Hand-over after the visit: petrol-electric VTOL drone

The customer patrols pipelines and flies spares to remote pump stations that have no runway. It wants an unmanned fixed-wing aircraft that takes off and lands vertically, with petrol-electric power. Its own workshop will build and mend the aircraft, 40 a year, so damage must be repairable there piece by piece.

What they need:
- Load 74 kg, made up of 57 kg of lashed cargo and 17 kg of petrol. Empty mass 126 kg, because their flight permit stops at 200 kg.
- Span 7 m, to suit their shelters. The shelter beam leaves 1.7 m of height.
- 300 km on one filling, at 100 km/h or more.
- Five minutes of hover in total at full load. If one lift battery fails, it must still be able to land.
- No permanent set at 3.8 g in flight, or after a touchdown at 0.8 m/s.
- It travels in pieces, none over 3.2 m long or 1.4 m wide. Two people rig it on site with hand keys in 45 minutes.
- Their charging carts serve 24-cell lithium packs, 89 V nominal. They want to charge without lifting packs out.
- Rain, and air from -15 to +45 °C.
- The crew must be able to make it dead with a key, and must stand clear before anything can turn.

Money: they aim at €80,000 per aircraft for parts and shop time, with no more than €60,000 of tooling for the whole programme. They have no preference on materials, processes or suppliers.

## Design

**What the numbers ask for**

The permit mass is 200 kg, but I don't trust a first weight estimate. My running tally of parts comes to about 143 kg empty, plus some 10 kg of leads. With 74 kg of load that is 227 kg, so I size everything for 229 kg, or 2,246 N.

Hover and cruise want different machines. Tilting rotors would save motors, but each pivot would carry full thrust and the engine's power would have to get out to them in cruise. I keep the two apart: fixed electric rotors lift, and an engine behind the pod pushes.

Four single rotors would each have to give 640 N at the front, for about 40 N m. Larger discs would also push the booms apart. I put two 1,422 mm propellers at each of four stations, one above and one below the boom.

**Fitting the discs round the wing**

The root chord is 635 mm. With a disc ahead of the wing and one behind, each 24 mm clear in plan, the stations stand 635 + 1,422 + 48 = 2,105 mm apart. The booms are 2,530 mm apart, which leaves about 290 mm between disc and pod, and over 150 mm between the rear discs and the pusher's.

The front rotors carry about 57% of the weight. I estimate 21.8 N m for the upper front motor and 16.3 N m for the upper rear one. A 32 mm stator stack gives 18 N m continuously, so the front motors get 40 mm in the same bell: 18 × 40/32 = 22.5 N m. They drive directly, on the two ball bearings in each bought motor.

The wing has about 4 m². At 100 km/h and 229 kg it would need a lift coefficient near 1.2, too close to the stall. I cruise loaded at 33 m/s, where it needs 0.84. With a lift-to-drag ratio of 10, drag is 225 N, or 7.4 kW; at 65% propeller efficiency the engine gives 11.4 kW, which is 17 N m at 6,500 rpm. It is rated at 28 N m and needs no gearbox.

An inverted-V tail ties the two booms together. At 45° its peak would stand near 2 m, over the shelter's beam. At 34° with a flat crown it reaches 1.53 m.

**An airframe without a mould shop**

Moulded carbon would be lightest, but every shell needs its own moulds, and the tooling money has to cover the pod, wing and tail. I build wing and tail from 0.4 mm aluminium sheet on stock tubes, with laser-cut plywood ribs. Four ribs beside the pod's bolts and the booms, which pass on the booms' twist, are milled from 7075. The pod is vacuum-formed ABS on plywood frames and aluminium longerons. Fairings are sintered nylon, since 40 sets a year don't pay for injection moulds. The main tools left are the forming plugs, one extrusion die for the motor housings and a rotational mould for the tank.

The main spar is a 6061 box, 80 × 60 × 2.5, lined with 7075 strips. At the pod's bolts, lift bends it by about 1.6 kN m per g, and the weight hung on the wing takes back 0.4. Across the bolt holes the section modulus is 18.4 cm³, so 1.2 kN m gives 65 MPa, or 248 MPa at 3.8 g. The alloy typically yields near 276 MPa, but extruded tube is guaranteed only 240, so the strips must grow thicker. A block fills the spar at each of these bolts, so that the screw doesn't crush it.

Each outer panel carries a 50.8 × 3 tube, which slides into the main spar. At the joint 0.54 kN m over 5.1 cm³ is 106 MPa, or 403 MPa at 3.8 g. That rules out 6061, so the wing's round spars are 7075. Routed foam cores keep the thin upper skin from buckling.

The booms are 60 × 1.5 tubes in 7075. In a hover the front pair bends the tube at its front hanger by 640 N × 0.84 m = 0.54 kN m, or 137 MPa. A 32 mm hole for the leads lies just ahead of it, so a bonded doubler lines the tube there.

The landing legs are two bent arches of 12 mm 7075 plate. A leg yields at about 2.2 kN, at the inner end of its bend, where the arch is 70 mm wide; I estimate 1.8 kN for the touchdown asked for. Rubber pads let the crown turn as the legs spread.

**Coming apart, and going together one way only**

The centre wing leaves the pod by four M8 screws and two threaded plugs. Each outer panel has one M5 screw. Boom sections slide into sleeves. At the wing they latch: a bevelled bolt on each side drops through sleeve and tube. A latch alone would leave play, so each sleeve at the wing is slit and a collar with one M5 screw closes it. The tail's two sleeves have no latch, but two M5 screws each. The electrical plugs inside are keyed at different angles, so a boom only goes home in its own place.

**Controls, power and fuel**

Four ailerons and four ruddervators each have their own servo. With a hinge-moment coefficient of 0.25, an aileron needs about 2.4 N m at 33 m/s; the servo gives 5 N m continuously. Arm and horn are both 36 mm long. At 10 N m peak and 25° the pushrod carries 307 N, about a quarter of what buckles the 4 mm bar. The hinge shafts go in dry and draw out at the panel's root, so a damaged surface can be replaced.

Two 24-cell packs of 22 Ah feed the lift motors, one the upper four and one the lower. A fused tie joins them. Sockets on top of the packs take the charger. Each pack has its contactor inside its own case: one that stood behind the main fuse would leave that fuse and a third of a metre of lead live, whatever the key says. The leads run through the wing's nose and inside the booms, and are drawn in while the centre wing still lacks its upper skin.

The tank holds 24 litres, and its only opening is in the roof, so no port lies under the fuel. A sealed frame separates it from the lift packs. The backup pack, power unit, pump and ignition unit still share its air: they must be proved unable to light vapour, or be walled off. Feed and return are fireproof braided hose.

A key under the nose, clear of the rotors, frees the ignition and then the contactors. Both still wait for a radio command.

**Order of work**

Frames and longerons are bonded first, the fitted-out floors follow, and the hull halves close round them. The rear floor stops 4 mm short of the firewall: over 970 mm the ABS shrinks about 2.5 mm more than plywood between +20 and -15 °C. Wing, booms and tail follow, and the propellers come last. For service, the front canopy comes off by two screws, the rear one by four, and each servo comes out through a hatch.

**Check against the brief**

- Load 74 kg: missed under the permit, though the structure, main spar apart, is sized for it.
- Empty mass 126 kg: missed, at about 143 kg before the leads. Under a 200 kg permit only some 47 kg remains for cargo and fuel together. This is the price of metal instead of carbon. For the full load 27 kg must come out, more than carbon can save on a wing and tail of some 35 kg, so the whole airframe must be worked out in carbon against the tooling money. Even that may fall short: 27 kg is over a third of the 77 kg left without the bought units (143 − 66). Or can the customer get a permit for 229 kg?
- Span 7 m: met, 7.00 m. Height 1.7 m: met, 1.53 m.
- 300 km: to be tested. At 33 m/s it takes 2.5 hours, so 23 litres allows 9 litres an hour. Speed: 119 km/h planned, to be tested.
- Hover, five minutes: to be tested. At an estimated 220 A a pack, 22 Ah lasts six. Five take 18.3 Ah; if a pack gives less at -15 °C, it needs a heater.
- One pack lost: to be tested. The other would carry 440 A, within its 550 A and its 500 A fuse, for three minutes from full charge. On the two-minute reserve that the autopilot keeps, it lasts only one; either a landing is shown to fit in that, or the reserve must grow.
- 3.8 g: missed by the main spar, 248 MPa against 240, until its strips are thicker. The joiner holds, 403 against about 455 for drawn 7075. A load test must then confirm the whole airframe. Touchdown: to be tested.
- Transport: met. The pod is 2.89 m long, and the centre wing 2.66 × 1.25 m.
- Rigging in 45 minutes: to be tested.
- Charging: met, 24 cells, in place.
- Repair piece by piece: not shown. Surfaces, booms and panels come off singly, but skins, cores and hull are bonded, and a way to patch them must be worked out.
- Rain and temperature: to be tested. Drains and the floor gap are there for them.
- Key and remote arming: to be tested. The wiring provides both, and with the contactors inside the packs' cases the key cuts the packs' own leads too. What stays live lies inside the cases and under the caps of the charging sockets. But a broken shut-down lead would leave the power unit or backup pack running, so each needs a second lead.
- Cost: not costed; aircraft and tools must each be priced against their limit before release. Stock tube, flat sheet, printed fairings and the short tool list serve it.

Three more weak spots remain. The front motors hover at almost their continuous torque, and if one fails at full load its partner would need about 40 N m against a 30 N m peak. So the front motors must hold over 40 N m and the rear ones over 30 (40 × 43/57) until it has landed, even on a low pack, with controllers, fuses, leads and plugs to match. What that adds in weight must be saved elsewhere, since the 227 kg tallied leaves only 2 kg below 229. The thin booms are soft in pitch: I estimate up to 50 mm of sink at the tail for 100 N a boom, and a first mode near 3 Hz. Flutter is not calculated, so speed must be opened up in steps. Before the first flight it must be calculated, and checked in a shake test on the ground; the booms may have to grow stiffer.

The model that follows doesn't have these changes yet:
- Lift motors, main spar, flutter, the shut-down leads and the units that share the tank's air hold up its release.
- So does the weight, until the motors' extra is saved and either the 27 kg is out or the permit is raised.

design.py (build123d, millimetres) builds the pieces and their assembly, and ends with product, the parts list, where each made piece names the folder of its shop programs. Its other words: bodies: what moves as one, the first standing still; joins: how the copies of a body hold; joints: a tree, each at 0 in the pose drawn; stops: copies that meet at the end of a range; loops: pins that close a linkage; springs: their two ends; cables: drawn only; order: each copy with the way it comes from, and how far; show: about six seconds of the product at work; carries: the load of its use; yearly: how many are made in a year; spec: the ratings, loads, sizes and flows of such a product; drives: what moves each axis; tools: tool points with their payload; balances: it walks, flies, swims or balances. Part 1 of 6:

FILE: design.py
"""Petrol-electric VTOL drone: 7 m span, four coaxial pairs of lift rotors, a pusher engine and an inverted-V tail.
x runs along the span, y aft, z up from the floor. The right side (+x) is drawn and the left is its mirror image."""

import functools
import math

from build123d import *


BOND, SLIP = 0.1, 0.3  # a glue line; what a bonded hole is wider than its tube
RIM_GAP = 0.08  # from the rim of a formed shell to the plane of its seam
PRINT_WALL, STRONG_WALL = 1.5, 2  # printed fairings, and prints that carry something

# ---------------------------------------------------------------- wing
HALF_SPAN, JOINT_X, TIP_X = 3500, 1330, 3330
WING_Y, WING_Z, INCIDENCE = 10, 818, 2.3
ROOT_CHORD, TIP_CHORD, TIP_SETBACK = 635, 477, 83
WING_FOIL = (0.04, 0.13)  # camber, thickness
EDGE = 0.55  # half the thickness of a trailing edge, where the two skins are bonded
SKIN, SEAM = 0.4, 0.5  # 0.016 inch 6061-T6: the skins close the torsion box, and foam cores keep them from buckling
NOSE_STRIP, STRIP_T = 10, SKIN  # depth of the strip that backs the seam of each leading edge
CENTRE_PANEL = ((-JOINT_X, 0, ROOT_CHORD), (JOINT_X, 0, ROOT_CHORD))  # x, leading edge, chord
OUTER_PANEL = ((JOINT_X + SEAM, 0, ROOT_CHORD), (TIP_X, TIP_SETBACK, TIP_CHORD))
# x, leading edge, chord, thickness, rise
TIP_ROWS = ((TIP_X, TIP_SETBACK, TIP_CHORD, 0.13, 0), (3372, 91, 464, 0.127, 1), (3412, 110, 438, 0.12, 3), (3447, 142, 397, 0.11, 7), (3478, 190, 338, 0.095, 12), (HALF_SPAN, 256, 256, 0.08, 17))
TIP_SPIGOT, TIP_SPLIT = 12, 250  # a tip is two prints
SPAR_Y, MAIN_SPAR_Y, REAR_SPAR_Y, SPAR_BOTTOM = 150, 145, 508, 798  # the main spar reaches ahead of the joiner, for the booms' screws
# The spars are stock tubes, sized for 229 kg: none yields at 3.8 g or breaks at 5.7 g
MAIN_SPAR, REAR_SPAR = (80, 60, 2.5), (30, 20, 1.5)  # 6061 box: width, height, wall
CAP_T, CAP_PLAN = 2.5, ((170, 64), (400, 28), (900, 12))  # x, width: a 7075 strip lines the main spar's roof and its floor
SPAR_BLOCK_T, HANGER_BLOCK_T, BLOCK_BAR, BLOCK_POST, BLOCK_PLAY = 15, 12, 7, 18, 0.38  # a block fills the spar at a bolt, and leads its pull into both webs
JOINER, TIP_SPAR, OUTER_SPAR = (50.8, 3), (44.45, 2.1), (35, 1.5)  # drawn 7075 tube: diameter, wall; 2 and 1 3/4 inch telescope with a glue line
JOINER_FROM, JOINER_TO, TIP_SPAR_FROM, TIP_SPAR_TO, OUTER_SPAR_FROM, OUTER_SPAR_TO = 930, 1822, 1660, 2305, 2165, 3225
FERRULE_L, FERRULE_DROP = 25, 1.4  # two eccentric ferrules carry the outer spar in the tip spar
INNER_GUIDE, OUTER_GUIDE, GUIDE_PLAY, GUIDE_BED = (50, 12), (30, 4), 0.6, 0.4  # length, lead-in; the joiner slides in two nylon guides, which are bedded in the main spar on a mandrel
MAIN_SPAR_Z = JOINER_Z = SPAR_BOTTOM + MAIN_SPAR[1] / 2
OUTER_SPAR_Z = JOINER_Z - FERRULE_DROP
RIB, THICK_RIB, THIN_RIB, RIB_BAY = 4, 6, 3, 332
TORQUE_RIB, TORQUE_WEB, TORQUE_FLANGE, POCKET_R, RELIEF_R = 20, 2, 2.2, 5.5, 3.5  # milled I-beams with a collar round each spar lead the booms' torque into the main spar and out again
TORQUE_POCKETS = ((-490, -464, -423), (-325, -262), (-259, -205), (-202, -130), (-127, -37), (13, 54))  # the corners of each, from the hinge line
TORQUE_WINDOWS, TORQUE_END = ((-293, 32), (-166, 28), (-100, 20), (-62, 16)), 58  # place, diameter
BAYS_X = (0, *(RIB_BAY + TORQUE_RIB + k * (RIB_BAY + RIB) for k in range(3)))
CENTRE_RIBS_X, TORQUE_RIBS_X = ([x + (RIB_BAY + thick) / 2 for x in bays] for bays, thick in ((BAYS_X[1:3], RIB), (BAYS_X[::3], TORQUE_RIB)))
CORE_NOSE, CORE_WEB, CORE_ROOF, CORE_GAP, SPAR_PLAY = 0.055, 6, 3, 3, 0.5  # a core begins at this part of the chord; its webs, its least roof, its gaps to ribs and spar
CORE_STEP, CORE_FOOT = 22, 8  # its ceilings follow the skin in steps of this width at least; it lies on the main spar with two feet
CENTRE_WEBS_Y, OUTER_WEBS, CORE_BOLT_HOLE = (286, 386, 486), (216, 133, 45), 24  # front faces; the outer ones ahead of the hinge, where the last closes the cove
WING_BOLT_X, HANGER_BOLT_X, HANGER_Y, WING_VENT_D = 133, 27, 115, 6
PANEL_LOCK_Y, PANEL_LOCK_Z = 281, 830
LOCK_TUBE, LOCK_TUBE_FROM, TONGUE_D, TONGUE_FROM, TONGUE_LENGTH = (20, 1.8), 1196, 16, 1245, 148  # an outer panel's tongue slides in a tube, and has its own screw
DOWEL_Y, DOWEL_Z, DOWEL_D, DOWEL_FROM, DOWEL_LENGTH = 420, 821, 12, 1305, 115  # incidence pin
LOOM_X, LOOM_Y, LOOM_Z, LOOM_HOLE, LOOM_PITCH = 136, 77, 824, 32, 7  # the leads in the wing's nose
BUS_Z = LOOM_Z + 1.5 * LOOM_PITCH  # the top one goes on to the aileron servos
ROOT_SOCKET, ROOT_SOCKET_Z, ROOT_PLUG, ROOT_THREAD = (56, 56, 40), 800, (50, 55), (44, 14)  # a socket in the wing's nose, and the plug that goes up into it from the pod
SPACER_D, SPACER_H = 16, 9
WING_BUSH, HANGER_BUSH = (SPACER_D, 3.5), (12, 2.5)  # diameter, wall; a bolt without a block goes through a bush that stands in its spar
BEARER_TOP = SPAR_BOTTOM - SPACER_H

# ---------------------------------------------------------------- control surfaces
AILERON_CHORD, AILERON_NOSE, HINGE_Z = 125, 18.4, 13.5
HINGE_SWEEP = -math.degrees(math.atan2(ROOT_CHORD - TIP_SETBACK - TIP_CHORD, TIP_X - JOINT_X))
AILERON_HINGES, AILERON_SERVOS = (70, 985, 1900), (502, 1417)  # ribs, along the hinge line
AILERON_RANGE, RUDDER_RANGE = 20, 25
AILERON_TUBE, PIN_D, WING_COVE, TAIL_COVE = (20, 1), 4, 11.5, 10.5  # the ailerons turn on a tube, the ruddervators on a pin; both go in dry, and draw out at the panel's root
AILERON_BUSH, RUDDER_BUSH = (AILERON_TUBE[0], 23, 11.5, 30, 1.5), (PIN_D, 5.5, 6, 9.5, 0.75)  # ISO 3547 flanged bushes: bore, outside, length, flange, its thickness
END_FLOAT, HINGE_PLAY, BUSH_PLAY = 0.5, 0.2, 0.08  # at each end of a surface; of its shaft in the ribs, and in the bushes
KEEPER_EAR, KEEPER_T, KEEPER_GRIP, KEEPER_NUT = 16, 4, 12, (10, 12, 5)  # one screw through an ear holds each shaft in
SURFACE_RIB, SURFACE_RIB_END, SURFACE_WINDOW = 6, 0.8, (30, 52, 11)  # a rib's thickness, the part of the chord that it reaches, and its window: from, to, width
AILERON_RIBS, RUDDER_RIBS = (-225, 0, 225), (-170, -36, 120)  # from a surface's middle, besides one in each end; the second backs the horn
STRINGER_D, STRINGER_WALL, STRINGER_AHEAD = 14, 1, 30  # rear spar of the outer panels
LINK, ARM = 122, 36  # servo axis to hinge; arm and horn
SERVO_L, SERVO_W, SERVO_UP, SERVO_DOWN, SERVO_AXIS = 66, 30, 15, 41, 16.5  # 66 x 30 servo bay
SERVO_EARS, SERVO_EAR_T, SERVO_HOLES = 86, 4, (77, 18)
SERVO_SOCKET, SERVO_SOCKET_Z = (7, 5), 11  # on the hatch's side of the rib
SERVO_ROOM = (-48, 100)  # along the hinge from its rib, the cores have no web in a servo's way
ARM_FACE, ARM_T, BOSS = 23, 4, 1  # outer face of the arm, from the rib
PUSHROD, PUSHROD_D, PUSHROD_END, PUSHROD_THREAD = 95, 4, 14, 12.5  # each end is turned down this far, and threaded M3
HORN_CHEEK = 3  # a horn is a fork, with a cheek on each side of the ball
ARM_SLOT = (50, 10)
HATCH, HATCH_X, HATCH_AHEAD, HATCH_GAP = (86, 106), 46, 141, 0.4  # a servo comes out through it: size, and middle from its rib and from the hinge
HATCH_SCREWS, LEDGE, LEDGE_PITCH, COVER_T = (72, 98), (86, 14, 4), 104, 1
NUT_BAR = (10, 28, 4)  # bonded behind the rib, for a servo's screws

# ---------------------------------------------------------------- booms and lift stations
BOOM_X, BOOM_Z, BOOM_D, BOOM_WALL = 1265, 731, 60, 1.5
FRONT_Y, REAR_Y = -725, 1380
COUPLING_Y = (-272, 978)  # outer ends of the sleeves
SLEEVE_D, SLEEVE_L, SOCKET_DEPTH, SHOULDER, SOCKET_D = 66, 268, 150, 3, 60.3
SLIDE_D, SLIT = 60.1, (3, 90)  # a boom's sliding fit; width and length of the slit under the socket's mouth
CLAMP_Y, CLAMP_W, CLAMP_R, CLAMP_LUGS, CLAMP_SCREW_R = 45, 14, 35.6, (-12, 8, 44), 39.5  # inside the fairing a collar draws the slit shut: its lugs from, to and how far down
PLUG_TURNS = (30, 60, 0)  # of the keys in the front, rear and tail couplings, mirrored on the left: a boom goes home in its own place only
LOCK_Y, LOCK_RING = 108, (42, 10)  # bore, width: bonded in a rear boom, for the tail's two lock screws
LATCH_Y, LEVER, LEVER_X, LEVER_WALL, LEVER_EDGE, LEVER_GAP = 106, (100, 56), 44, 2.5, 3, 0.8  # a rocker on each side of a coupling: its middle, size, face and chamfer
LEVER_SLOT, LEVER_EYES = (20, 6), (43, 5)  # the lock is checked through a slot between two holes: their pitch and diameter
LATCH_RAMP, KEY_HOLE = (20, 33.5, 10), 11  # y, x and half height of its toe: a wedge leads up to each end of a rocker; the way to the collar's screw
PIVOT_X, PIVOT_PIN, PIVOT_Z, PIVOT_BOSS, LATCH_SWING = 30, (4, 12), 22.5, 10, 7
LATCH_ARM, LATCH_PIN, LATCH_TIP, LATCH_BEVEL = 36, (6, 13), 28.6, 35  # a bevelled bolt drops through sleeve and boom: its place, size, and where its axis ends
SPRING_ARM, LATCH_SPRING = 26, (0.8, 10, 3, 13, 9)  # wire, diameter, active coils, free and fitted length
BOOM_DOUBLER, DOUBLER_FROM, DOUBLER_L = (58, 52), 5, 155  # stock and bore; bonded in the centre boom, under the leads' hole and the front hanger
DRAIN_D, BOOM_DRAIN_Y, SADDLE_DRAIN_Y = 4, 40, 200
TAIL_DRAINS_Y = (1985, 2190)  # a tail boom drains through its sleeve, and the socket's shell into the boom
# y, half width, depth, height, fullness below and above
COUPLING_ROWS = ((0, 34.5, 34.5, 34.5, 2, 2), (13, 35.1, 37, 36, 2.1, 2.05), (26, 36.6, 42.5, 39.5, 2.4, 2.15), (40, 38.3, 48, 43, 2.7, 2.3), (58, 39.5, 51, 45.5, 3, 2.45), (82, 39.5, 51.5, 46.5, 3, 2.5),
                 (106, 39.5, 51.5, 46, 3, 2.5), (130, 39.3, 50.5, 44, 3, 2.45), (154, 38.5, 47, 40.5, 2.8, 2.35), (176, 36.5, 40, 37, 2.3, 2.15), (195, 35, 35.6, 35.2, 2.05, 2.03), (2 * LATCH_Y, 34.5, 34.5, 34.5, 2, 2))
SADDLE_FROM, SADDLE_TO = COUPLING_Y[0] + SLEEVE_L, COUPLING_Y[1] - SLEEVE_L
SADDLE_LID = (600, 59)  # y and z from which it is closed under the wing's trailing edge
SADDLE_SPLIT = (SADDLE_FROM + SADDLE_TO) / 2  # two prints
# y, half width, height above the axis, fullness above
SADDLE_ROWS = ((SADDLE_FROM, 33, 33, 2), (18, 34.5, 41, 2.2), (40, 36.5, 62, 3), (62, 38, 82, 4.5), (90, 39, 90, 6), (130, 39, 90, 6), (350, 39, 90, 6), (530, 39, 90, 6), (590, 38, 80, 4.5), (640, 36, 58, 3), (680, 34, 40, 2.2), (SADDLE_TO, 33, 33, 2))
HANGER_W, HANGER_T = 70, 16
MOUNT_L, MOUNT_HALF, MOUNT_CORNER, CANT, SPLIT = 160, 64, 32, 3.5, 0.5
MOUNT_WALL, MOUNT_ROOF, MOUNT_FLANGE, MOUNT_WEB = 2.2, 3.5, 7, 2
MOUNT_PAD = 49  # the flange is thick as far as this, under the clamp screws
FLANGE_HOLES, ROOF_HOLES = ((-50, 0, 50), 10), ((-40, 0, 40), 22)  # places and diameter, to save weight
HOUSING_PIN, PIN_RIB = (5, 8), (10, 7)  # a pin in each half clocks the housing on the boom
MOTOR_BOLTS, CLAMP_BOLT, CONE_BOLT, ESC_BOLT = (20, 36), (43, 72), (34, 55), (50, 25)
ESC_PORT_Y, ESC_PORT_Z, TUBE_PORT_Y, TUBE_PORT_D, PHASE_X = 30, 20, 125, 24, (46, -46)  # ways for the leads
CONE_L, NOSE_CONE_L, CONE_LUG = 138, 136, 2
# y, radius, how round
BOOM_CONE_ROWS = ((0, MOUNT_HALF, 0), (26, 61.5, 0.2), (54, 55.5, 0.45), (84, 47.5, 0.7), (113, 39.5, 0.9), (CONE_L, 33, 1))
NOSE_CONE_ROWS = ((0, MOUNT_HALF, 0), (26, 62, 0.15), (52, 56.5, 0.35), (78, 47.5, 0.55), (102, 35.5, 0.75), (120, 23.5, 0.9), (131, 12.5, 1), (NOSE_CONE_L, 3, 1))
FLUTE_L, NOSE_FLUTE_L, FLUTE, FLUTE_END, FLUTE_ROOM = 85, 100, (7.5, 15), (3.5, 6), 5  # a flute runs out from each screw: half width and height of its ellipse at both ends, and its floor under the screw's axis
CHEEK_ROWS = ((-18, 83, 53), (-4, 81, 52), (12, 73, 50), (34, 52, 42))  # y, half width, half height: the rear housings' forward cones fair their controllers
ESC_L, ESC_W, ESC_H, ESC_FOOT, ESC_RIB = 122, 64, 18, 6, (6, 9)
MOTOR_D, MOTOR_H = 148, 68
STACK, FRONT_STACK, STACK_TORQUE = 32, 40, 18  # the front rotors carry 57%, so their motors have a taller stack in the same bell; N m that the shorter gives for good
PROP_HUB_D, PROP_HUB_H, PROP_CIRCLE, PILOT_D = 62, 20, 40, 12
CRUSH_D, CRUSH_T, PROP_SPACER_H = 56, 4, 14
# 56 x 20 inch blade: radius, chord, thickness, pitch angle
LIFT_BLADE = ((18, 44, 0.36, 0), (55, 54, 0.29, 5), (95, 74, 0.19, 14), (140, 96, 0.13, 18), (200, 106, 0.11, 18), (280, 102, 0.1, 15), (370, 92, 0.095, 12), (460, 80, 0.09, 10), (550, 67, 0.09, 8.5), (630, 54, 0.09, 7.5), (685, 39, 0.09, 7), (711, 20, 0.12, 6.5))
LIFT_TURN = (1, -1, -1, 1, -1, 1, 1, -1)  # 1: clockwise from above; upper, lower; front, rear; right, left
LIFT_PARKED = (90, 0, 90, 0, 0, 0, 0, 0)

# ---------------------------------------------------------------- tail
TAIL_SLOPE, APEX_Z, APEX_BEND = 34, 1510, 110
TAIL_L = BOOM_X / math.cos(math.radians(TAIL_SLOPE))  # along a panel, from the centre plane to the boom
TAIL_FOIL, TAIL_TE = (0, 0.125), 2635
TAIL_STUB = 75
TAIL_PANEL = ((190, 2298, TAIL_TE - 2298), (TAIL_L - TAIL_STUB, 2214, TAIL_TE - 2214))
# from the boom's axis, leading edge
STUB_ROWS = ((TAIL_STUB, TAIL_PANEL[1][1]), (54, 2208), (36, 2193), (12, 2158))
RUDDER_CHORD, RUDDER_NOSE = 120, 16
RUDDER_HINGES, RUDDER_SERVOS = (232, 800, 1368), (445, 1024)
FORMERS, COVE_WEB_AHEAD = (338, 563, 682, 912, 1139, 1254), RUDDER_NOSE + 2  # formers carry the skins between the ribs, and a web closes the cove
TAIL_SPAR_Y, TAIL_SPAR_D, TAIL_SPAR_WALL, SPAR_HOLE, SPAR_PAST = 2445, 28, 1.2, 28.25, 29  # a spar goes through both walls of its boom, this far past the axis
APEX_JOINER, APEX_SOCKET, APEX_SLOT, APEX_RIB = (25.4, 3), 100, 40, (60, 8)  # a bent 1 inch tube joins the two spars; it goes into the apex from below, and lies in two ribs
TAIL_LEAD_Y = 2318
TAIL_SLEEVE_Y, TAIL_ROOT_Y, TAIL_CAP_Y, TAIL_END_Y, TAIL_ROOT_D = 1803, 2138, 2500, 2710, 68
TAIL_TUBE_TO = 2530
TAIL_RELIEF = (2168, 2410)  # between these, and behind the tube, the socket is a thin shell
SCOOP_X = 28  # from the servo's rib
# ahead of the hinge, half width, depth below the chord
SCOOP_ROWS = ((198, 6, 15), (181, 9.5, 30), (162, 12, 41), (140, 14, 49), (115, 14, 51), (86, 14, 50))

# ---------------------------------------------------------------- pod
NOSE_Y, POD_END = -1390, 1105
# y, half width at the chine, chine z, keel z, crown z, fullness above the chine, width of the shoulder
POD_ROWS = (
    (NOSE_Y, 0, 645, 645, 645, 0.55, 0.9), (-1375, 38, 644, 618, 674, 0.55, 0.9), (-1310, 101, 641, 568, 718, 0.57, 0.9),
    (-1180, 181, 642, 506, 781, 0.62, 0.9), (-1015, 240, 646, 457, 846, 0.68, 0.9), (-820, 266, 651, 433, 904, 0.75, 0.9),
    (-620, 272, 655, 429, 936, 0.81, 0.9), (-470, 272, 659, 430, 942, 0.86, 0.9), (-320, 269, 662, 433, 936, 0.91, 0.89), (-150, 266, 665, 439, 918, 0.97, 0.89),
    (10, 261, 668, 444, 896, 1, 0.89), (200, 252, 672, 450, 868, 1, 0.86), (450, 237, 679, 459, 880, 1, 0.76),
    (645, 221, 685, 467, 900, 1, 0.68), (850, 190, 685, 478, 900, 1, 0.68), (POD_END, 132, 685, 498, 900, 1, 0.68))
BILGE, DEADRISE = 0.87, 0.06  # the belly's corner, and its rise, as parts of the half width
HULL_WALL, CANOPY_WALL = 2.2, 1.5
KEEL_STRIP, KEEL_FROM, KEEL_BOND = (44, 1.2), -1340, 0.2  # width and thickness of the strip that both halves are bonded on; its glue line
BILGE_DRAIN, LIMBER_D = (10, 143, 8), 16  # x, y, diameter: all that lies behind the main frame, which is tight, drains here through the limber holes
SEAM_Y, SEAM_Z, SEAM_SLOPE, SADDLE_GAP = -1190, 647, 8, 1  # the canopy's seam lies on the chine as far as this, and sweeps up to the wing's leading edge
SEAM_ROWS = ((NOSE_Y, SEAM_Z), (SEAM_Y, SEAM_Z), (-1024, 679), (-840, 721), (-592, 769), (-288, 808), (-100, 817), (WING_Y, WING_Z))
CANOPY_END = 260  # the canopy's crown has met the wing before this
DECK_Y, DECK_Z, DECK_SLOPE, CHINE_Z = 649, 790, 3.5, 685
DECK_ROWS = ((DECK_Y, 177, 5), (850, 154, 8), (1000, 137, 16), (POD_END, 124, 30))  # y, half width of the deck, edge radius
DECK_SCREW_X, DECK_SCREWS = 80, (52, 366)  # along the deck
DECK_VENT, DECK_VENT_AT = (36, 14), (-98, 1000)  # a slot in the deck's left aft corner
RAIL = (15, 6)
RECESS_Y, RECESS_W, RECESS_Z, RECESS_X, RECESS_SCREW_Z = -256, 46, 732, 222, 777
CUTTER_R = 6.5  # inside corners of routed rims
BAY_VENT, BAY_VENT_D = (272, False, 0.25), 10  # airs the tank's bay
FLOOR_Z, FLOOR_T, FLOOR_HALF = 520, 6, 160  # all that follows is inside the pod
NOSE_FRAME_Y, BATTERY_FRAME_Y, DECK_FRAME_Y, BOW_Y = -1090, -646, 657, (-950, -560)
FRAME_T, MAIN_FRAME_T, FIREWALL_T = 6, 9, 2.5
FLOOR_END_GAP = 4  # the rear floor ends short of the firewall, which follows the hull as that shrinks and grows
BEARER, BEARER_SCREW_DROP, LINTEL = (296, 26, 26), 18, 44  # length, width, height
MAIN_FRAME_Y, REAR_FRAME_Y = SPAR_Y - BEARER[1] / 2 - MAIN_FRAME_T, REAR_SPAR_Y + BEARER[1] / 2
BEARER_SCREWS_X = (-115, -45, 45, 115)
LONGERON, LONGERON_WALL, LONGERONS = 20, 1.2, ((200, 680), (130, FLOOR_Z - 10))
LONGERON_END, REAR_BEAM_Z = 612, 610  # the rear frame has a beam over the floor, for the landing loads
LONGERON_BUSH = (10, 1.5)  # diameter, wall; it stands in the tube round each M6 screw, and takes its pull
ENGINE_BEARER_X, ENGINE_BEARER_T, ENGINE_BEARER_R, ENGINE_BEARER_LIP, ENGINE_BEARER_HEEL = (172, 85), 2, 3, 18, 60  # inner face, at the rear frame and at the firewall
ENGINE_BEARER_BOLTS_Y, ENGINE_BEARER_WINDOWS = (555, 595), (100, 80, 115, 4)  # diameter, first, pitch, count
JOISTS_Y, EYES_Y, BULKHEAD_TOP = (-235, -115, 5), (-300, 40), 700  # the load stands between two bulkheads, and its straps hook into four eyes
SHELF_Y, SHELF_SIZE, SHELF_T, SHELF_Z = -502, (424, 260), 4, LONGERONS[0][1] + LONGERON / 2
SHELF_WINDOW, SHELF_SCREWS_Y = (95, -510, 30, 60), (-618, -400)
HOOK_T, HOOK_W, HOOK_TOE, HOOK_SLIDE = 6, 30, 18, 8
NOSE_WINDOW, NOSE_LINTEL = (320, 110, 612), 30  # width, height, centre; the lintel over it stands up into the canopy
NOSE_SHELF_X, NOSE_SHELF_Y, NOSE_SHELF_Z, NOSE_SHELF_H, RECEIVER_X = 4, (-1300, -1215), 654, 20, 42  # the compasses stand here, far from the lift current
BATTERY, BATTERY_R, BATTERY_X, BATTERY_Y = (130, 330, 125), 6, 72, -865
POLE_X, POLE_Z, POLE_L, CHARGE_SOCKET_Y = 42, 100, 22, 130  # a pack's two plugs; it is charged in place, since it balances the engine and the tail
CONTACTOR_BAY, COIL_SOCKET = (66, 100, 64), (6, 10)  # on top of each pack, between the straps: with its contactor inside the case, its plugs are dead without the key; radius and length of the coil's socket
CHOCK, STOP, STOP_PLAY = (22, 150, 9), (220, 24, 12), 0.5  # on edge beside each pack; flat on the floor, ahead of both and behind them
MONITOR, MONITOR_Y, MONITOR_BORE, MONITOR_SCREW_X = (44, 16, 84), -622, 20, 14  # a monitor hangs under the shelf, round each pack's minus lead
STRAP_PAD, STRAP_PAD_R, STRAP_PLAY = (20, 80, 10), 3, 7  # packs and tank are held sideways through foam, which is squeezed to this gap
TANK, TANK_Y, TANK_WALL, TANK_R, TANK_STRAP_X = (366, 306, 234), 329, 3, 28, 95
TANK_CHOCK, TANK_CHOCK_X = (70, 9), 130  # height, thickness: between the tank and each of its two frames
TANK_MOUTH, LID_D, LID_T, LID_CIRCLE, LID_STUDS = 80, 108, 4, 95, 8  # the tank's only opening is in its roof, under a gasket and a lid
GASKET_T, GASKET_GAP, RING_T, RING_ARC = 2, 1.6, 4, 84  # the studs stand in four ring segments inside
PORTS = {"feed": (27, 0), "return": (0, 27), "fill": (-27, 0), "vent": (0, 0), "level": (-19, -22)}  # M12 x 1, in the lid
NIPPLE, BARB_D, HOSE_D = (6, 4.6), 7, 9  # 6 x 9 hose on barbed 6 mm nipples
STRAP_W, STRAP_T, STRAP_SLOT, BUCKLE, BATTERY_STRAP_Y = 25, 1.2, (6, 28), (34, 30, 7), 95  # webbing goes round packs or tank and through the floor
BOARD, BOARD_T, BOARD_Y, STANDOFF = (190, 96), 1.6, -424, 10
BOARD_HOLES = [(k * x, s * y) for x, y in ((90, 43), (32, 16)) for k in (1, -1) for s in (1, -1)]
AFT_PORTS = {"left rear": -69, "left wing": -44, "left front": -25, "engine": 0, "right front": 25, "right wing": 44, "right rear": 69}
FORE_PORTS = {"key": -73, "left contactor": -56, "fuel pump": -44, "autopilot a": -31, "autopilot": 0, "autopilot b": 31, "ignition": 44, "right contactor": 56, "radio": 73}
BOARD_PORTS = {**{name: (x, 39) for name, x in AFT_PORTS.items()}, **{name: (x, -39) for name, x in FORE_PORTS.items()}, "supply": (-83, 2), "backup": (83, 2)}

# ---------------------------------------------------------------- landing gear
GEAR_Y, ARCH_TOP = (-357, 550), (428, 460)
ARCH_T, ARCH_R, LEG_SLOPE, ARCH_W, LEG_W = 12, 110, 55, 70, 40  # 7075-T6 plate bends cold at nine thicknesses
CROWN_X, CROWN_W = 72, 96  # wider at its screws
ANKLE = (447, 10)  # where a leg's underside ends, in its foot
# x, z, slope, half thickness, half width, fullness, how far its ends curl up
FOOT_ROWS = ((439.3, 31.5, LEG_SLOPE, 8, 22.2, 8, 0), (446.2, 21.6, LEG_SLOPE, 8.3, 23.6, 7, 0), (453.5, 12, 45, 8.5, 27.5, 5, 0), (463, 5.2, 18, 5.6, 38.5, 3.5, 2.5),
             (474.5, 3.4, 1, 4, 47, 3, 5), (486, 4.4, -7, 3.4, 44.5, 3, 5), (494, 5.8, -10, 2.4, 31, 3, 2.5))
GEAR_BOLT = (70, 37)
GEAR_BEAM, GEAR_SPACER_D, GEAR_SPACER_H = (20, 16), 14, 24  # each arch hangs on two beams, which lie in two frames
GEAR_WASHER, GEAR_PAD_T, GEAR_PAD_GAP = (22, 6.6, 2), 4, 3.5  # the crown lies between rubber pads, so that it turns as the legs spread
GEAR_SLEEVE, ARCH_HOLE = (9, 1.4), 10  # diameter, wall: each screw is drawn tight on a sleeve, which is free in the crown

# ---------------------------------------------------------------- engine
CRANK_Z, BUFFER_D, BUFFER_H, BUFFER_AT = 645, 30, 20, 72
ENGINE_Y = POD_END + BUFFER_H
CYLINDERS_Y, JACKET, HEAD_X = (88, 185), 93, 155  # from the engine's back plate
HEAD_DEPTH, HEAD_BOLT = 20, 36
HUB_Y, PUSHER_HUB_D, PUSHER_HUB_H, PUSHER_CIRCLE, PUSHER_PILOT, PUSHER_PARKED = 320, 78, 40, 48, 20, -1
PUSHER_PLATE_D, PUSHER_PLATE_T = 70, 5
SILENCER_X, SILENCER_Z, SILENCER_D = 100, -92, 76
THROTTLE_Y, THROTTLE_Z = 136, -92
# 32 inch blade: radius, chord, thickness, pitch angle
PUSHER_BLADE = ((20, 56, 0.5, 10), (60, 60, 0.42, 24), (105, 66, 0.27, 32), (160, 68, 0.19, 28), (220, 62, 0.15, 22), (280, 51, 0.14, 18), (340, 39, 0.13, 15), (385, 29, 0.13, 13), (406, 18, 0.14, 13))


# ================================================================ places
def mirrored(place, own="x"):
    """The same place on the left side, for a piece that is symmetric along its own axis of that name."""
    plane = Plane(place)
    origin, x, z = (Vector(-v.X, v.Y, v.Z) for v in (plane.origin, plane.x_dir, plane.z_dir))
    return Plane(origin, -x if own == "x" else x, -z if own == "z" else z).location


def both(places, own="x"):
    return [*places, *(mirrored(p, own) for p in places)]


def each(places, inner):
    return [p * q for p in places for q in inner]


def spot(place, *point):
    return (place * Pos(*point)).position


def corners(x, y, z=0):
    return [Pos(i * x, j * y, z) for i in (1, -1) for j in (1, -1)]


def circle_of(count, d, z=0):
    return [Rot(0, 0, 360 * k / count) * Pos(d / 2, 0, z) for k in range(count)]


def rise(angle):
    return math.tan(math.radians(angle))


HOME, FLIP, ABOUT, ACROSS, ALONG = Location(), Rot(180, 0, 0), Rot(0, 0, 180), Plane.YZ.location, Rot(-90, 0, 0)
LOW = (Align.CENTER, Align.CENTER, Align.MIN)
WING = Pos(0, WING_Y, WING_Z) * Rot(-INCIDENCE, 0, 0)
HINGE_LINE = Pos(JOINT_X, ROOT_CHORD - AILERON_CHORD, HINGE_Z) * Rot(0, 0, HINGE_SWEEP)
TAIL = Pos(0, 0, BOOM_Z + BOOM_X * rise(TAIL_SLOPE)) * Rot(0, TAIL_SLOPE, 0)
RUDDER_LINE = Pos(0, TAIL_TE - RUDDER_CHORD, 0)
DECK = Pos(0, DECK_Y, DECK_Z) * Rot(-DECK_SLOPE, 0, 0)
ENGINE = Pos(0, ENGINE_Y, CRANK_Z)
SEAT = Pos(0, 0, MOUNT_HALF) * Rot(0, CANT, 0)


def wing_bay(h):
    """On the aileron hinge, in the wing's frame: X aft, Y up, Z outboard."""
    return HINGE_LINE * Pos(h, 0, 0) * ACROSS


def tail_bay(h):
    return RUDDER_LINE * Pos(h, 0, 0) * ACROSS


def on_boom(y, x=0, z=0):
    return Pos(BOOM_X + x, y, BOOM_Z + z)


# ================================================================ lofted shapes
def blend(rows, at, scale=lambda v: v):
    """The row at that station, on curves that pass through the given rows and never overshoot them."""
    knots, s = [scale(r[0]) for r in rows], scale(at)
    rates = [[(v - u) / (t1 - t0) for u, v in zip(a[1:], b[1:])] for a, b, t0, t1 in zip(rows, rows[1:], knots, knots[1:])]
    slopes = [rates[0], *([2 * p * q / (p + q) if p * q > 0 else 0 for p, q in zip(a, b)] for a, b in zip(rates, rates[1:])), rates[-1]]
    k = min(max(sum(t <= s for t in knots) - 1, 0), len(rows) - 2)
    h = knots[k + 1] - knots[k]
    t = (s - knots[k]) / h
    return [(1 + 2 * t) * (1 - t) ** 2 * a + t * (1 - t) ** 2 * h * p + t * t * (3 - 2 * t) * b + t * t * (t - 1) * h * q for a, b, p, q in zip(rows[k][1:], rows[k + 1][1:], slopes[k], slopes[k + 1])]


def spaced(a, b, count):
    return [a + (b - a) * k / (count - 1) for k in range(count)]


def curve(points):
    return Edge.make_spline([Vector(p) for p in points], parameters=list(range(len(points))))


def strips(points):
    """The same curve, as one edge from each point to the next."""
    whole = curve(points)
    return [whole.trim(a, b) for a, b in zip(points, points[1:])]


def lines(*points):
    return [Edge.make_line(a, b) for a, b in zip(points, points[1:])]


def loop(points):
    return Wire([Edge.make_spline([Vector(p) for p in points], periodic=True, parameters=list(range(len(points) + 1)))])


def oval_points(y, half, below, above, full_below=2, full_above=2, count=28):
    """A section across Y; fullness 2 is an ellipse, 6 nearly square."""
    points = []
    for k in range(count):
        c, s = math.cos(math.tau * (k + 0.5) / count), math.sin(math.tau * (k + 0.5) / count)
        high, n = (above, full_above) if s > 0 else (below, full_below)
        r = (abs(c) ** n + abs(s) ** n) ** (-1 / n)
        points.append(Vector(half * r * c, y, high * r * s))
    return points


def oval(*sizes):
    return loop(oval_points(*sizes))


def foil_side(x, nose, chord, foil, side, inset=0.0, to=1.0, edge=EDGE):
    """Points of the upper (1) or lower (-1) side of a four-digit aerofoil, from its nose aft, inset from the surface."""
    def point(root):
        u = root * root
        half = 5 * foil[1] * (0.2969 * root - 0.126 * u - 0.3516 * u ** 2 + 0.2843 * u ** 3 - 0.1036 * u ** 4)
        camber = foil[0] * ((0.8 * u - u * u) / 0.16 if u < 0.4 else (0.2 + 0.8 * u - u * u) / 0.36)
        return Vector(x, nose + chord * u, chord * (camber + side * half) + side * edge * u)

    points = []
    for root in spaced(0, math.sqrt(to), 19):
        way = (point(root + 1e-3) - point(root - 1e-3)).normalized()
        inward = Vector(0, 0, -side) if root == 1 else Vector(0, way.Z, -way.Y) * side
        points.append(point(root) + inward * inset)
    return points


def foil_wire(x, nose, chord, foil, inset=0.0, to=1.0, edge=EDGE):
    upper, lower = (foil_side(x, nose, chord, foil, side, inset, to, edge) for side in (1, -1))
    return Wire([curve(lower[::-1] + upper[1:]), *lines(upper[-1], lower[-1])])


def panel_body(panel, foil, inset=0.0):
    return Solid.make_loft([foil_wire(*row, foil, inset) for row in panel], ruled=True)


def sheet_wire(outer, inner):
    """A rolled sheet across, between the points of its two faces."""
    return Wire([*strips(outer), *lines(outer[-1], inner[-1]), *strips(inner[::-1]), *lines(inner[0], outer[0])])


def skin_wire(row, foil, side):
    """Half of a panel's skin across, parted on the chord plane."""
    outer, inner = foil_side(*row, foil, side), foil_side(*row, foil, side, SKIN)
    outer[0], inner[0] = (Vector(p.X, p.Y, side * RIM_GAP) for p in (outer[0], inner[0]))
    return sheet_wire(outer, inner)


def pod_row(y):
    return blend(POD_ROWS, y, lambda v: math.sqrt(max(v - NOSE_Y, 0)))


def pod_point(y, up, t):
    """On the pod's skin, from the chine (t = 0) to the crown or the keel (t = 1)."""
    half, chine, keel, crown, full, shoulder = pod_row(y)
    if up:
        corner, end = Vector(shoulder * half, y, crown), Vector(0, y, crown)
    else:
        corner, end, full = Vector(BILGE * half, y, keel + DEADRISE * half), Vector(0, y, keel), min(full + 0.15, 1)
    start = Vector(half, y, chine)
    return start * (1 - t) ** 3 + (start + (corner - start) * full) * 3 * t * (1 - t) ** 2 + (end + (corner - end) * full) * 3 * t * t * (1 - t) + end * t ** 3


def pod_normal(y, up, t):
    round_it = pod_point(y, up, t + 1e-3) - pod_point(y, up, t - 1e-3)
    return (pod_point(y + 0.05, up, t) - pod_point(y - 0.05, up, t)).cross(round_it).normalized() * (1 if up else -1)


def pod_side(y, up, inset=0.0):
    points = []
    for t in spaced(0, 1, 11):
        point = pod_point(y, up, t)
        outward = (point - Vector(0, y, pod_row(y)[1])).normalized()
        points.append(point - outward * (inset / pod_normal(y, up or t == 0, t).dot(outward)))
    return points


def pod_stations(inset, last):
    return [NOSE_Y + 0.3 + inset + (last - NOSE_Y - 0.3 - inset) * f ** 1.8 for f in spaced(0, 1, 24)]


@functools.cache
def hull_body(inset=0.0, skirt=0, past=0):
    """The right half of the pod; a skirt carries it past the centre plane."""
    wires = []
    for y in pod_stations(inset, POD_END + past):
        upper, lower, back = pod_side(y, True, inset), pod_side(y, False, inset), Vector(-skirt, 0, 0)
        flare = Vector(0, 0, skirt * DEADRISE)
        closing = lines(upper[-1], upper[-1] + back + flare, lower[-1] + back - flare, lower[-1]) if skirt else lines(upper[-1], lower[-1])
        wires.append(Wire([curve(upper), *closing, curve(lower[::-1])]))
    return Solid.make_loft(wires)


@functools.cache
def canopy_body(inset=0.0, skirt=0):
    """The pod above its chine; a skirt carries it on downward."""
    wires = []
    for y in pod_stations(inset, CANOPY_END):
        right = pod_side(y, True, inset)
        arch = right + [Vector(-p.X, p.Y, p.Z) for p in right[-2::-1]]
        hem = [arch[k] + Vector(s * skirt / 10, 0, -skirt) for k, s in ((-1, -1), (0, 1)) if skirt]
        wires.append(Wire([curve(arch), *lines(arch[-1], *hem, arch[0])]))
    return Solid.make_loft(wires)


def seam_z(y):
    return blend(SEAM_ROWS, y)[0]


def deck_wire(y, inset=0.0, skirt=0):
    """The rear canopy across: a facet from each chine, and a flat deck."""
    half, radius = blend(DECK_ROWS, y)
    chine, top = pod_row(y)[0], DECK_Z - (y - DECK_Y) * rise(DECK_SLOPE)
    lean = (chine - half) / (top - CHINE_Z)
    side = inset * math.hypot(1, lean, pod_row(y + 0.5)[0] - pod_row(y - 0.5)[0])
    foot, edge = chine - side + skirt * lean, half - side + inset * lean
    outline = Wire.make_polygon([(foot, y, CHINE_Z - skirt), (edge, y, top - inset), (-edge, y, top - inset), (-foot, y, CHINE_Z - skirt)])
    return outline.fillet_2d(radius - inset, [v for v in outline.vertices() if v.Z > CHINE_Z + 1])


@functools.cache
def deck_body(inset=0.0, skirt=0, past=0):
    return Solid.make_loft([deck_wire(y, inset, skirt) for y in spaced(DECK_Y - past, POD_END + past, 9)])


def handed(shape):
    """The left-hand piece."""
    with BuildPart() as left:
        add(shape.mirror(Plane.YZ))
    return left.part


def bored(holes):
    """Cutters for holes given as (place, diameter, depth); a hole runs down the place's Z."""
    return [Solid.make_cylinder(d / 2, depth, Plane(place * FLIP)) for place, d, depth in holes]


def tapped(holes):
    """Cutters for blind threads given as (place, thread, depth); the core hole runs on past the thread."""
    cutters = []
    for place, d, depth in holes:
        core, drilled = d - PITCH[d], depth + 3 * PITCH[d]
        outline = Wire.make_polygon([(0, 0, 0), (d / 2, 0, 0), (d / 2, 0, -depth), (core / 2, 0, -depth), (core / 2, 0, -drilled), (0, 0, -drilled - 0.3 * core)])
        cutters.append(place * Solid.revolve(Face(outline), 360, Axis.Z))
    return cutters


PITCH = {3: 0.5, 4: 0.7, 5: 0.8, 6: 1, 8: 1.25, 12: 1}  # M12 is fine
CLEAR = {3: 3.4, 4: 4.5, 5: 5.5, 6: 6.6, 8: 9}


# ================================================================ stock sections
def box_tube(section, length, holes=()):
    """Along X from 0, width along Y."""
    wide, high, wall = section
    with BuildPart() as tube:
        with BuildSketch(Plane.YZ):
            Rectangle(wide, high)
            Rectangle(wide - 2 * wall, high - 2 * wall, mode=Mode.SUBTRACT)
        extrude(amount=length)
        for cutter in bored(holes):
            add(cutter, mode=Mode.SUBTRACT)
    return tube.part


def round_tube(d, wall, length, holes=()):
    """Along Y from 0; no wall gives a rod."""
    with BuildPart() as tube:
        with BuildSketch(Plane.XZ):
            Circle(d / 2)
            if wall:
                Circle(d / 2 - wall, mode=Mode.SUBTRACT)
        extrude(amount=-length)
        for cutter in bored(holes):
            add(cutter, mode=Mode.SUBTRACT)
    return tube.part


def turned_ring(d, bore, high, circle=(0, 0, 0)):
    """Stands on Z = 0; circle: count, diameter and size of its screw holes."""
    with BuildPart() as ring:
        Cylinder(d / 2, high, align=LOW)
        Hole(bore / 2)
        if circle[0]:
            with PolarLocations(circle[1] / 2, circle[0]):
                Hole(circle[2] / 2)
    return ring.part


# ================================================================ wing
WING_BOLTS_AT = [(s * WING_BOLT_X, y) for y in (SPAR_Y, REAR_SPAR_Y) for s in (1, -1)]
HANGER_BOLTS_AT = [(s * (BOOM_X + k * HANGER_BOLT_X), y) for s in (1, -1) for y in (HANGER_Y, REAR_SPAR_Y) for k in (1, -1)]


def plumb(x, y, d):
    """An upright hole through a wing skin, in the wing's frame."""
    return WING.inverse() * Pos(x, y, 880) * Rot(0, 0, 90), d, min(100, 13 * d)


UPPER_SKIN_HOLES = [*(plumb(x, y, 16) for x, y in WING_BOLTS_AT), *(plumb(x, y, 12) for x, y in HANGER_BOLTS_AT), *(plumb(s * BOOM_X, PANEL_LOCK_Y, 10) for s in (1, -1)), plumb(0, REAR_SPAR_Y, WING_VENT_D)]
LOWER_SKIN_HOLES = [*(plumb(x, y, SPACER_D + 1) for x, y in WING_BOLTS_AT + HANGER_BOLTS_AT), *(plumb(s * x, LOOM_Y, d) for s in (1, -1) for x, d in ((LOOM_X, ROOT_PLUG[0] + 4), (BOOM_X, LOOM_HOLE)))]


def centre_skin(side, holes):
    with BuildPart() as skin:
        add(Solid.make_loft([skin_wire(row, WING_FOIL, side) for row in CENTRE_PANEL], ruled=True))
        add(bored(holes), mode=Mode.SUBTRACT)
    return skin.part


def make_centre_upper_skin():
    return centre_skin(1, UPPER_SKIN_HOLES)


def make_centre_lower_skin():
    return centre_skin(-1, LOWER_SKIN_HOLES)


def flat_line(line):
    return Pos(0, 0, -line.position.Z) * line


def hatches(line, servos, gap=0.0):
    with BuildSketch() as openings:
        with Locations(*(flat_line(line) * Pos(h + HATCH_X, -HATCH_AHEAD) for h in servos)):
            RectangleRounded(HATCH[0] - 2 * gap, HATCH[1] - 2 * gap, 4 - gap)
    return openings.faces()


def notch_of(line, hinges, chord, cove):
    """What a skin gives up for its two control surfaces."""
    with BuildSketch() as notch:
        with Locations(flat_line(line) * Pos((hinges[0] + hinges[-1]) / 2, chord - cove)):
            RectangleRounded(hinges[-1] - hinges[0] - RIB, 2 * chord, 3.5)
    return notch.face()


NOTCHED = {True: (OUTER_PANEL, WING_FOIL, HINGE_LINE, AILERON_HINGES, AILERON_SERVOS, AILERON_CHORD, WING_COVE), False: (TAIL_PANEL, TAIL_FOIL, RUDDER_LINE, RUDDER_HINGES, RUDDER_SERVOS, RUDDER_CHORD, TAIL_COVE)}


@functools.cache
def notched_skin(wing, side):
    panel, foil, line, hinges, servos, chord, cove = NOTCHED[wing]
    openings = [notch_of(line, hinges, chord, cove), *(hatches(line, servos) if side < 0 else [])]
    with BuildPart() as skin:
        add(Solid.make_loft([skin_wire((x + s * BOND, *row), foil, side) for (x, *row), s in zip(panel, (1, -1))], ruled=True))
        for opening in openings:
            extrude(opening, amount=80, both=True, mode=Mode.SUBTRACT)
    return skin.part


def make_right_upper_skin():
    return notched_skin(True, 1)


def make_right_lower_skin():
    return notched_skin(True, -1)


def make_left_upper_skin():
    return handed(make_right_upper_skin())


def make_left_lower_skin():
    return handed(make_right_lower_skin())


def spar_holes(section, spar_y, bushed):
    """A hole for each bolt; the lower wall is opened for the bushes of one size of bolt."""
    holes = []
    for m, places, bush in ((8, WING_BOLTS_AT, WING_BUSH), (6, HANGER_BOLTS_AT, HANGER_BUSH)):
        tops = [Pos(x + JOINT_X, y - spar_y, section[1] / 2) for x, y in places if abs(y - spar_y) < section[0] / 2]
        holes += [*((p, CLEAR[m], section[1]) for p in tops), *((p * Pos(0, 0, -section[1]) * FLIP, bush[0] + 0.2, 8) for p in tops if m == bushed)]
    return holes


MAIN_SPAR_HOLES, REAR_SPAR_HOLES = spar_holes(MAIN_SPAR, MAIN_SPAR_Y, 6), spar_holes(REAR_SPAR, REAR_SPAR_Y, 8)
SPAR_BLOCK = (MAIN_SPAR[0] - 2 * MAIN_SPAR[2] - BLOCK_PLAY, MAIN_SPAR[1] - 2 * (MAIN_SPAR[2] + CAP_T + BOND))
HANGER_BLOCK = (REAR_SPAR[0] - 2 * (REAR_SPAR[2] + BOND), REAR_SPAR[1] - 2 * REAR_SPAR[2] - BOND)
SPAR_BLOCK_HOLES = [(Pos(SPAR_Y - MAIN_SPAR_Y, SPAR_BLOCK[1] / 2, SPAR_BLOCK_T / 2) * ALONG, CLEAR[8], SPAR_BLOCK[1])]
HANGER_BLOCK_HOLES = [(Pos(0, HANGER_BLOCK[1] / 2, HANGER_BLOCK_T / 2) * ALONG, CLEAR[6], HANGER_BLOCK[1])]

CAP_HOLES = [(Pos(s * WING_BOLT_X, 0, CAP_T), CLEAR[8], CAP_T) for s in (1, -1)]


def drilled(blank, holes):
    with BuildPart() as part:
        add(blank)
        add(bored(holes), mode=Mode.SUBTRACT)
    return part.part


def make_spar_cap():
    """Its ends are feathered, and a blown-up hose presses both strips home while the epoxy sets; the feathering is left off"""
    right = [*((x, -wide / 2) for x, wide in CAP_PLAN), *((x, wide / 2) for x, wide in CAP_PLAN[::-1])]
    with BuildPart() as cap:
        with BuildSketch():
            Polygon(*right, *((-x, -y) for x, y in right), align=None)
        extrude(amount=CAP_T)
        add(bored(CAP_HOLES), mode=Mode.SUBTRACT)
    return cap.part


def spar_block_blank():
    """Across the spar, with a window on each side of the bolt's post."""
    with BuildPart() as block:
        with BuildSketch():
            RectangleRounded(*SPAR_BLOCK, 1)
            for s in (1, -1):
                post, side = SPAR_Y - MAIN_SPAR_Y + s * BLOCK_POST / 2, s * (SPAR_BLOCK[0] / 2 - BLOCK_BAR)
                with Locations(((post + side) / 2, 0)):
                    RectangleRounded(abs(side - post), SPAR_BLOCK[1] - 2 * BLOCK_BAR, 7, mode=Mode.SUBTRACT)
        extrude(amount=SPAR_BLOCK_T)
    return block.part


def make_spar_block():
    return drilled(spar_block_blank(), SPAR_BLOCK_HOLES)


def hanger_block_blank():
    with BuildPart() as block:
        with BuildSketch():
            RectangleRounded(*HANGER_BLOCK, 1)
        extrude(amount=HANGER_BLOCK_T)
    return block.part


def make_hanger_block():
    return drilled(hanger_block_blank(), HANGER_BLOCK_HOLES)


def make_main_spar_bush():
    return round_tube(*WING_BUSH, SPACER_H)


def make_rear_spar_bush():
    return round_tube(*WING_BUSH, SPACER_H + REAR_SPAR[1] - REAR_SPAR[2])


def make_front_hanger_bush():
    return round_tube(*HANGER_BUSH, MAIN_SPAR[1] - MAIN_SPAR[2])


def make_main_spar():
    return box_tube(MAIN_SPAR, 2 * JOINT_X, MAIN_SPAR_HOLES)


def make_rear_spar():
    return box_tube(REAR_SPAR, 2 * JOINT_X, REAR_SPAR_HOLES)


def make_joiner():
    return round_tube(*JOINER, JOINER_TO - JOINER_FROM)


def joiner_guide(length, lead_in):
    """About the joiner's axis, with a funnel at each end."""
    wide, high = (size - 2 * MAIN_SPAR[2] - GUIDE_BED for size in MAIN_SPAR[:2])
    middle, bore = MAIN_SPAR_Y - SPAR_Y, (JOINER[0] + GUIDE_PLAY) / 2
    with BuildPart() as guide:
        with Locations((0, middle, BOND - GUIDE_BED / 2)):
            Box(length, wide, high)
        Cylinder(bore, length, rotation=(0, 90, 0), mode=Mode.SUBTRACT)
        for s in (1, -1):
            with BuildSketch(Plane.YZ.offset(s * (length / 2 - lead_in))):
                Circle(bore - 0.2)
            with BuildSketch(Plane.YZ.offset(s * length / 2)):
                with Locations((middle, 0)):
                    Ellipse(wide / 2 - 1, high / 2 - 1)
            loft(mode=Mode.SUBTRACT)
    return guide.part


def make_inner_guide():
    return joiner_guide(*INNER_GUIDE)


def make_outer_guide():
    return joiner_guide(*OUTER_GUIDE)


def make_tip_spar():
    return round_tube(*TIP_SPAR, TIP_SPAR_TO - TIP_SPAR_FROM)


def make_outer_spar():
    return round_tube(*OUTER_SPAR, OUTER_SPAR_TO - OUTER_SPAR_FROM)


def make_spar_ferrule():
    """Along Y, about the tip spar's axis."""
    with BuildPart() as ferrule:
        with BuildSketch(Plane.XZ):
            Circle(TIP_SPAR[0] / 2 - TIP_SPAR[1] - BOND)
            with Locations((0, -FERRULE_DROP)):
                Circle(OUTER_SPAR[0] / 2 + BOND, mode=Mode.SUBTRACT)
        extrude(amount=-FERRULE_L)
    return ferrule.part


SPAR_SPACER = (SPACER_D, CLEAR[6], SPACER_H)


def make_spar_spacer():
    return turned_ring(*SPAR_SPACER)


def make_incidence_pin():
    return round_tube(DOWEL_D, 0, DOWEL_LENGTH)


LOCK_TUBE_HOLES = [(Pos(0, BOOM_X - LOCK_TUBE_FROM, LOCK_TUBE[0] / 2), CLEAR[5], LOCK_TUBE[0])]
TONGUE_THREADS = [(Pos(0, BOOM_X - TONGUE_FROM, TONGUE_D / 2), 5, TONGUE_D)]


def make_lock_tube():
    return round_tube(*LOCK_TUBE, JOINT_X - LOCK_TUBE_FROM, LOCK_TUBE_HOLES)


def make_lock_tongue():
    return round_tube(TONGUE_D, 0, TONGUE_LENGTH, TONGUE_THREADS)


def hinge_length(hinges):
    return hinges[-1] - hinges[0] + RIB


def make_wing_stringer():
    return round_tube(STRINGER_D, STRINGER_WALL, hinge_length(AILERON_HINGES))


def make_aileron_tube():
    return round_tube(*AILERON_TUBE, hinge_length(AILERON_HINGES) + KEEPER_NUT[2])


# ================================================================ strips behind the leading edges
# panel, aerofoil, and how far the strip stays from each end
STRIPS = {"centre": (CENTRE_PANEL, WING_FOIL, THICK_RIB + 1, THICK_RIB + 1), "outer": (OUTER_PANEL, WING_FOIL, THICK_RIB + 2, TIP_SPIGOT + 3), "fin": (TAIL_PANEL, TAIL_FOIL, 2, 2)}


def strip_ends(which):
    """The rows of a strip's two ends, its aerofoil, and the part of the chord that it reaches."""
    panel, foil, first, last = STRIPS[which]
    return [row_at(panel, x) for x in (panel[0][0] + first, panel[1][0] - last)], foil, (NOSE_STRIP - 1) / max(chord for *_, chord in panel)


@functools.cache
def nose_strip(which):
    """Bonded into the lower skin first; the upper skin closes on its other half."""
    rows, foil, to = strip_ends(which)

    def round_nose(row, inset):
        return foil_side(*row, foil, -1, inset, to)[:0:-3] + foil_side(*row, foil, 1, inset, to)[::3]

    with BuildPart() as strip:
        add(Solid.make_loft([sheet_wire(round_nose(row, SKIN + BOND), round_nose(row, SKIN + BOND + STRIP_T)) for row in rows], ruled=True))
    return strip.part


def make_centre_nose_strip():
    return nose_strip("centre")


def make_right_nose_strip():
    return nose_strip("outer")


def make_left_nose_strip():
    return handed(nose_strip("outer"))


def make_fin_nose_strip():
    return nose_strip("fin")


# ================================================================ ribs
def rib_sides(panel, foil, bay):
    """The skins' inner faces where the rib's plane cuts them, in the rib's frame."""
    sides = []
    for side in (1, -1):
        near, far = ([spot(bay.inverse(), p) for p in foil_side(*row, foil, side, SKIN + BOND)] for row in panel)
        sides.append([(a + (b - a) * (a.Z / (a.Z - b.Z))) for a, b in zip(near, far)])
    return sides


def height_at(side, x):
    a, b = next((a, b) for a, b in zip(side, side[1:]) if b.X >= x)
    return a.Y + (b.Y - a.Y) * (x - a.X) / (b.X - a.X)


def rib(panel, foil, bay, end, thick=RIB, boxes=(), rounds=(), windows=(), servo=False, closing=False):
    """A rib about Z = 0, cut off at X = end and, unless it closes a panel, behind the nose strip. boxes: (place, width, height); rounds: (place, diameter); windows: (from, to, web)."""
    upper, lower = rib_sides(panel, foil, bay)
    outline = Face(Wire([curve(lower[::-1] + upper[1:]), *lines(upper[-1], lower[-1])]))
    with BuildPart() as part:
        with BuildSketch(Plane.XY.offset(-thick / 2)):
            add(outline if outline.normal_at().Z > 0 else -outline)
            with Locations((end + 200, 0)):
                Rectangle(400, 200, mode=Mode.SUBTRACT)
            if not closing:
                with Locations((upper[0].X + NOSE_STRIP + 1, 0)):
                    Rectangle(100, 200, align=(Align.MAX, Align.CENTER), mode=Mode.SUBTRACT)
            for place, wide, high in boxes:
                with Locations(place):
                    Rectangle(wide, high, mode=Mode.SUBTRACT)
            for place, d in rounds:
                with Locations(place):
                    Circle(d / 2, mode=Mode.SUBTRACT)
            for a, b, web in windows:
                ends = [(x, (height_at(upper, x) + height_at(lower, x)) / 2, height_at(upper, x) - height_at(lower, x) - 2 * web) for x in (a, b)]
                d = round(min(e[2] for e in ends))
                with Locations(((a + b) / 2, (ends[0][1] + ends[1][1]) / 2)):
                    SlotCenterToCenter(b - a, d, rotation=math.degrees(math.atan2(ends[1][1] - ends[0][1], b - a)), mode=Mode.SUBTRACT)
            if servo:
                with Locations((-LINK + SERVO_AXIS - SERVO_L / 2, 0)):
                    Rectangle(SERVO_L + 0.5, SERVO_W + 0.5, mode=Mode.SUBTRACT)
                    with GridLocations(*SERVO_HOLES, 2, 2):
                        Circle(CLEAR[3] / 2, mode=Mode.SUBTRACT)
        extrude(amount=thick)
    return part.part


def crossing(bay, y, z):
    """Where a line along the span, level and square to the aircraft, crosses a wing rib."""
    a, b = (spot((WING * bay).inverse(), x, y, z) for x in (0, 1))
    p = a + (b - a) * (a.Z / (a.Z - b.Z))
    return Pos(p.X, p.Y) * Rot(0, 0, INCIDENCE)


def spar_way(bay, section, y, z):
    return crossing(bay, y, z), section[0] + 0.6, section[1] + 0.4


REAR_SPAR_Z = SPAR_BOTTOM + REAR_SPAR[1] / 2
WING_PLUG_D = 20
SQUARE_BAY = Pos(0, ROOT_CHORD - AILERON_CHORD, HINGE_Z) * ACROSS
ROOT_BAY = Pos(JOINT_X + SEAM + THICK_RIB / 2, 0, 0) * SQUARE_BAY
CENTRE_SPARS = (spar_way(SQUARE_BAY, MAIN_SPAR, MAIN_SPAR_Y, MAIN_SPAR_Z), spar_way(SQUARE_BAY, REAR_SPAR, REAR_SPAR_Y, REAR_SPAR_Z))
LEVEL_OF = {JOINER: JOINER_Z, TIP_SPAR: JOINER_Z, OUTER_SPAR: OUTER_SPAR_Z}
LOOM_WAY = (crossing(SQUARE_BAY, LOOM_Y, LOOM_Z), LOOM_HOLE + 4)


def tube_way(bay, spar):
    return crossing(bay, SPAR_Y, LEVEL_OF[spar]), spar[0] + 0.4


def hinge_hole(pin, hinged):
    return [(HOME, pin + HINGE_PLAY)] if hinged else []


def lock_way(bay, d):
    return crossing(bay, PANEL_LOCK_Y, PANEL_LOCK_Z), d + SLIP


def joint_holes(bay, lock_d):
    return (crossing(bay, LOOM_Y, BUS_Z), WING_PLUG_D + 0.2), (crossing(bay, DOWEL_Y, DOWEL_Z), DOWEL_D + SLIP), lock_way(bay, lock_d)


@functools.cache
def make_centre_rib():
    return rib(CENTRE_PANEL, WING_FOIL, SQUARE_BAY, 85, RIB, CENTRE_SPARS, (LOOM_WAY,), ((-292, -235, 12), (-160, -65, 10)))


def torque_rib_pockets():
    """The corners of each pocket, which leaves a flange under each skin."""
    upper, lower = rib_sides(CENTRE_PANEL, WING_FOIL, SQUARE_BAY)
    return [[*((x, height_at(lower, x) + TORQUE_FLANGE) for x in stations), *((x, height_at(upper, x) - TORQUE_FLANGE) for x in stations[::-1])] for stations in TORQUE_POCKETS]


def pocket_face(points):
    with BuildSketch() as pocket:
        Polygon(*points, align=None)
        fillet(pocket.vertices(), POCKET_R)
    return pocket.face()


@functools.cache
def torque_rib_blank():
    """The corners of its spar holes are relieved fore and aft, where the collars are thick."""
    upper, lower = rib_sides(CENTRE_PANEL, WING_FOIL, SQUARE_BAY)
    reliefs = [(place * p, 2 * RELIEF_R) for place, wide, high in CENTRE_SPARS for p in corners(wide / 2, high / 2 - RELIEF_R)]
    windows = [(Pos(x, (height_at(upper, x) + height_at(lower, x)) / 2), d) for x, d in TORQUE_WINDOWS]
    return rib(CENTRE_PANEL, WING_FOIL, SQUARE_BAY, TORQUE_END, TORQUE_RIB, CENTRE_SPARS, (LOOM_WAY, lock_way(SQUARE_BAY, LOCK_TUBE[0]), *reliefs, *windows))


@functools.cache
def make_torque_rib():
    blank, pockets = torque_rib_blank(), [pocket_face(points) for points in torque_rib_pockets()]
    with BuildPart() as part:
        add(blank)
        for pocket in pockets:
            for s in (1, -1):
                extrude(Pos(0, 0, s * TORQUE_WEB / 2) * pocket, amount=TORQUE_RIB, dir=(0, 0, s), mode=Mode.SUBTRACT)
    return part.part


def make_end_rib():
    return rib(CENTRE_PANEL, WING_FOIL, SQUARE_BAY, 85, THICK_RIB, CENTRE_SPARS, joint_holes(SQUARE_BAY, LOCK_TUBE[0]), ((-190, -155, 14),), closing=True)
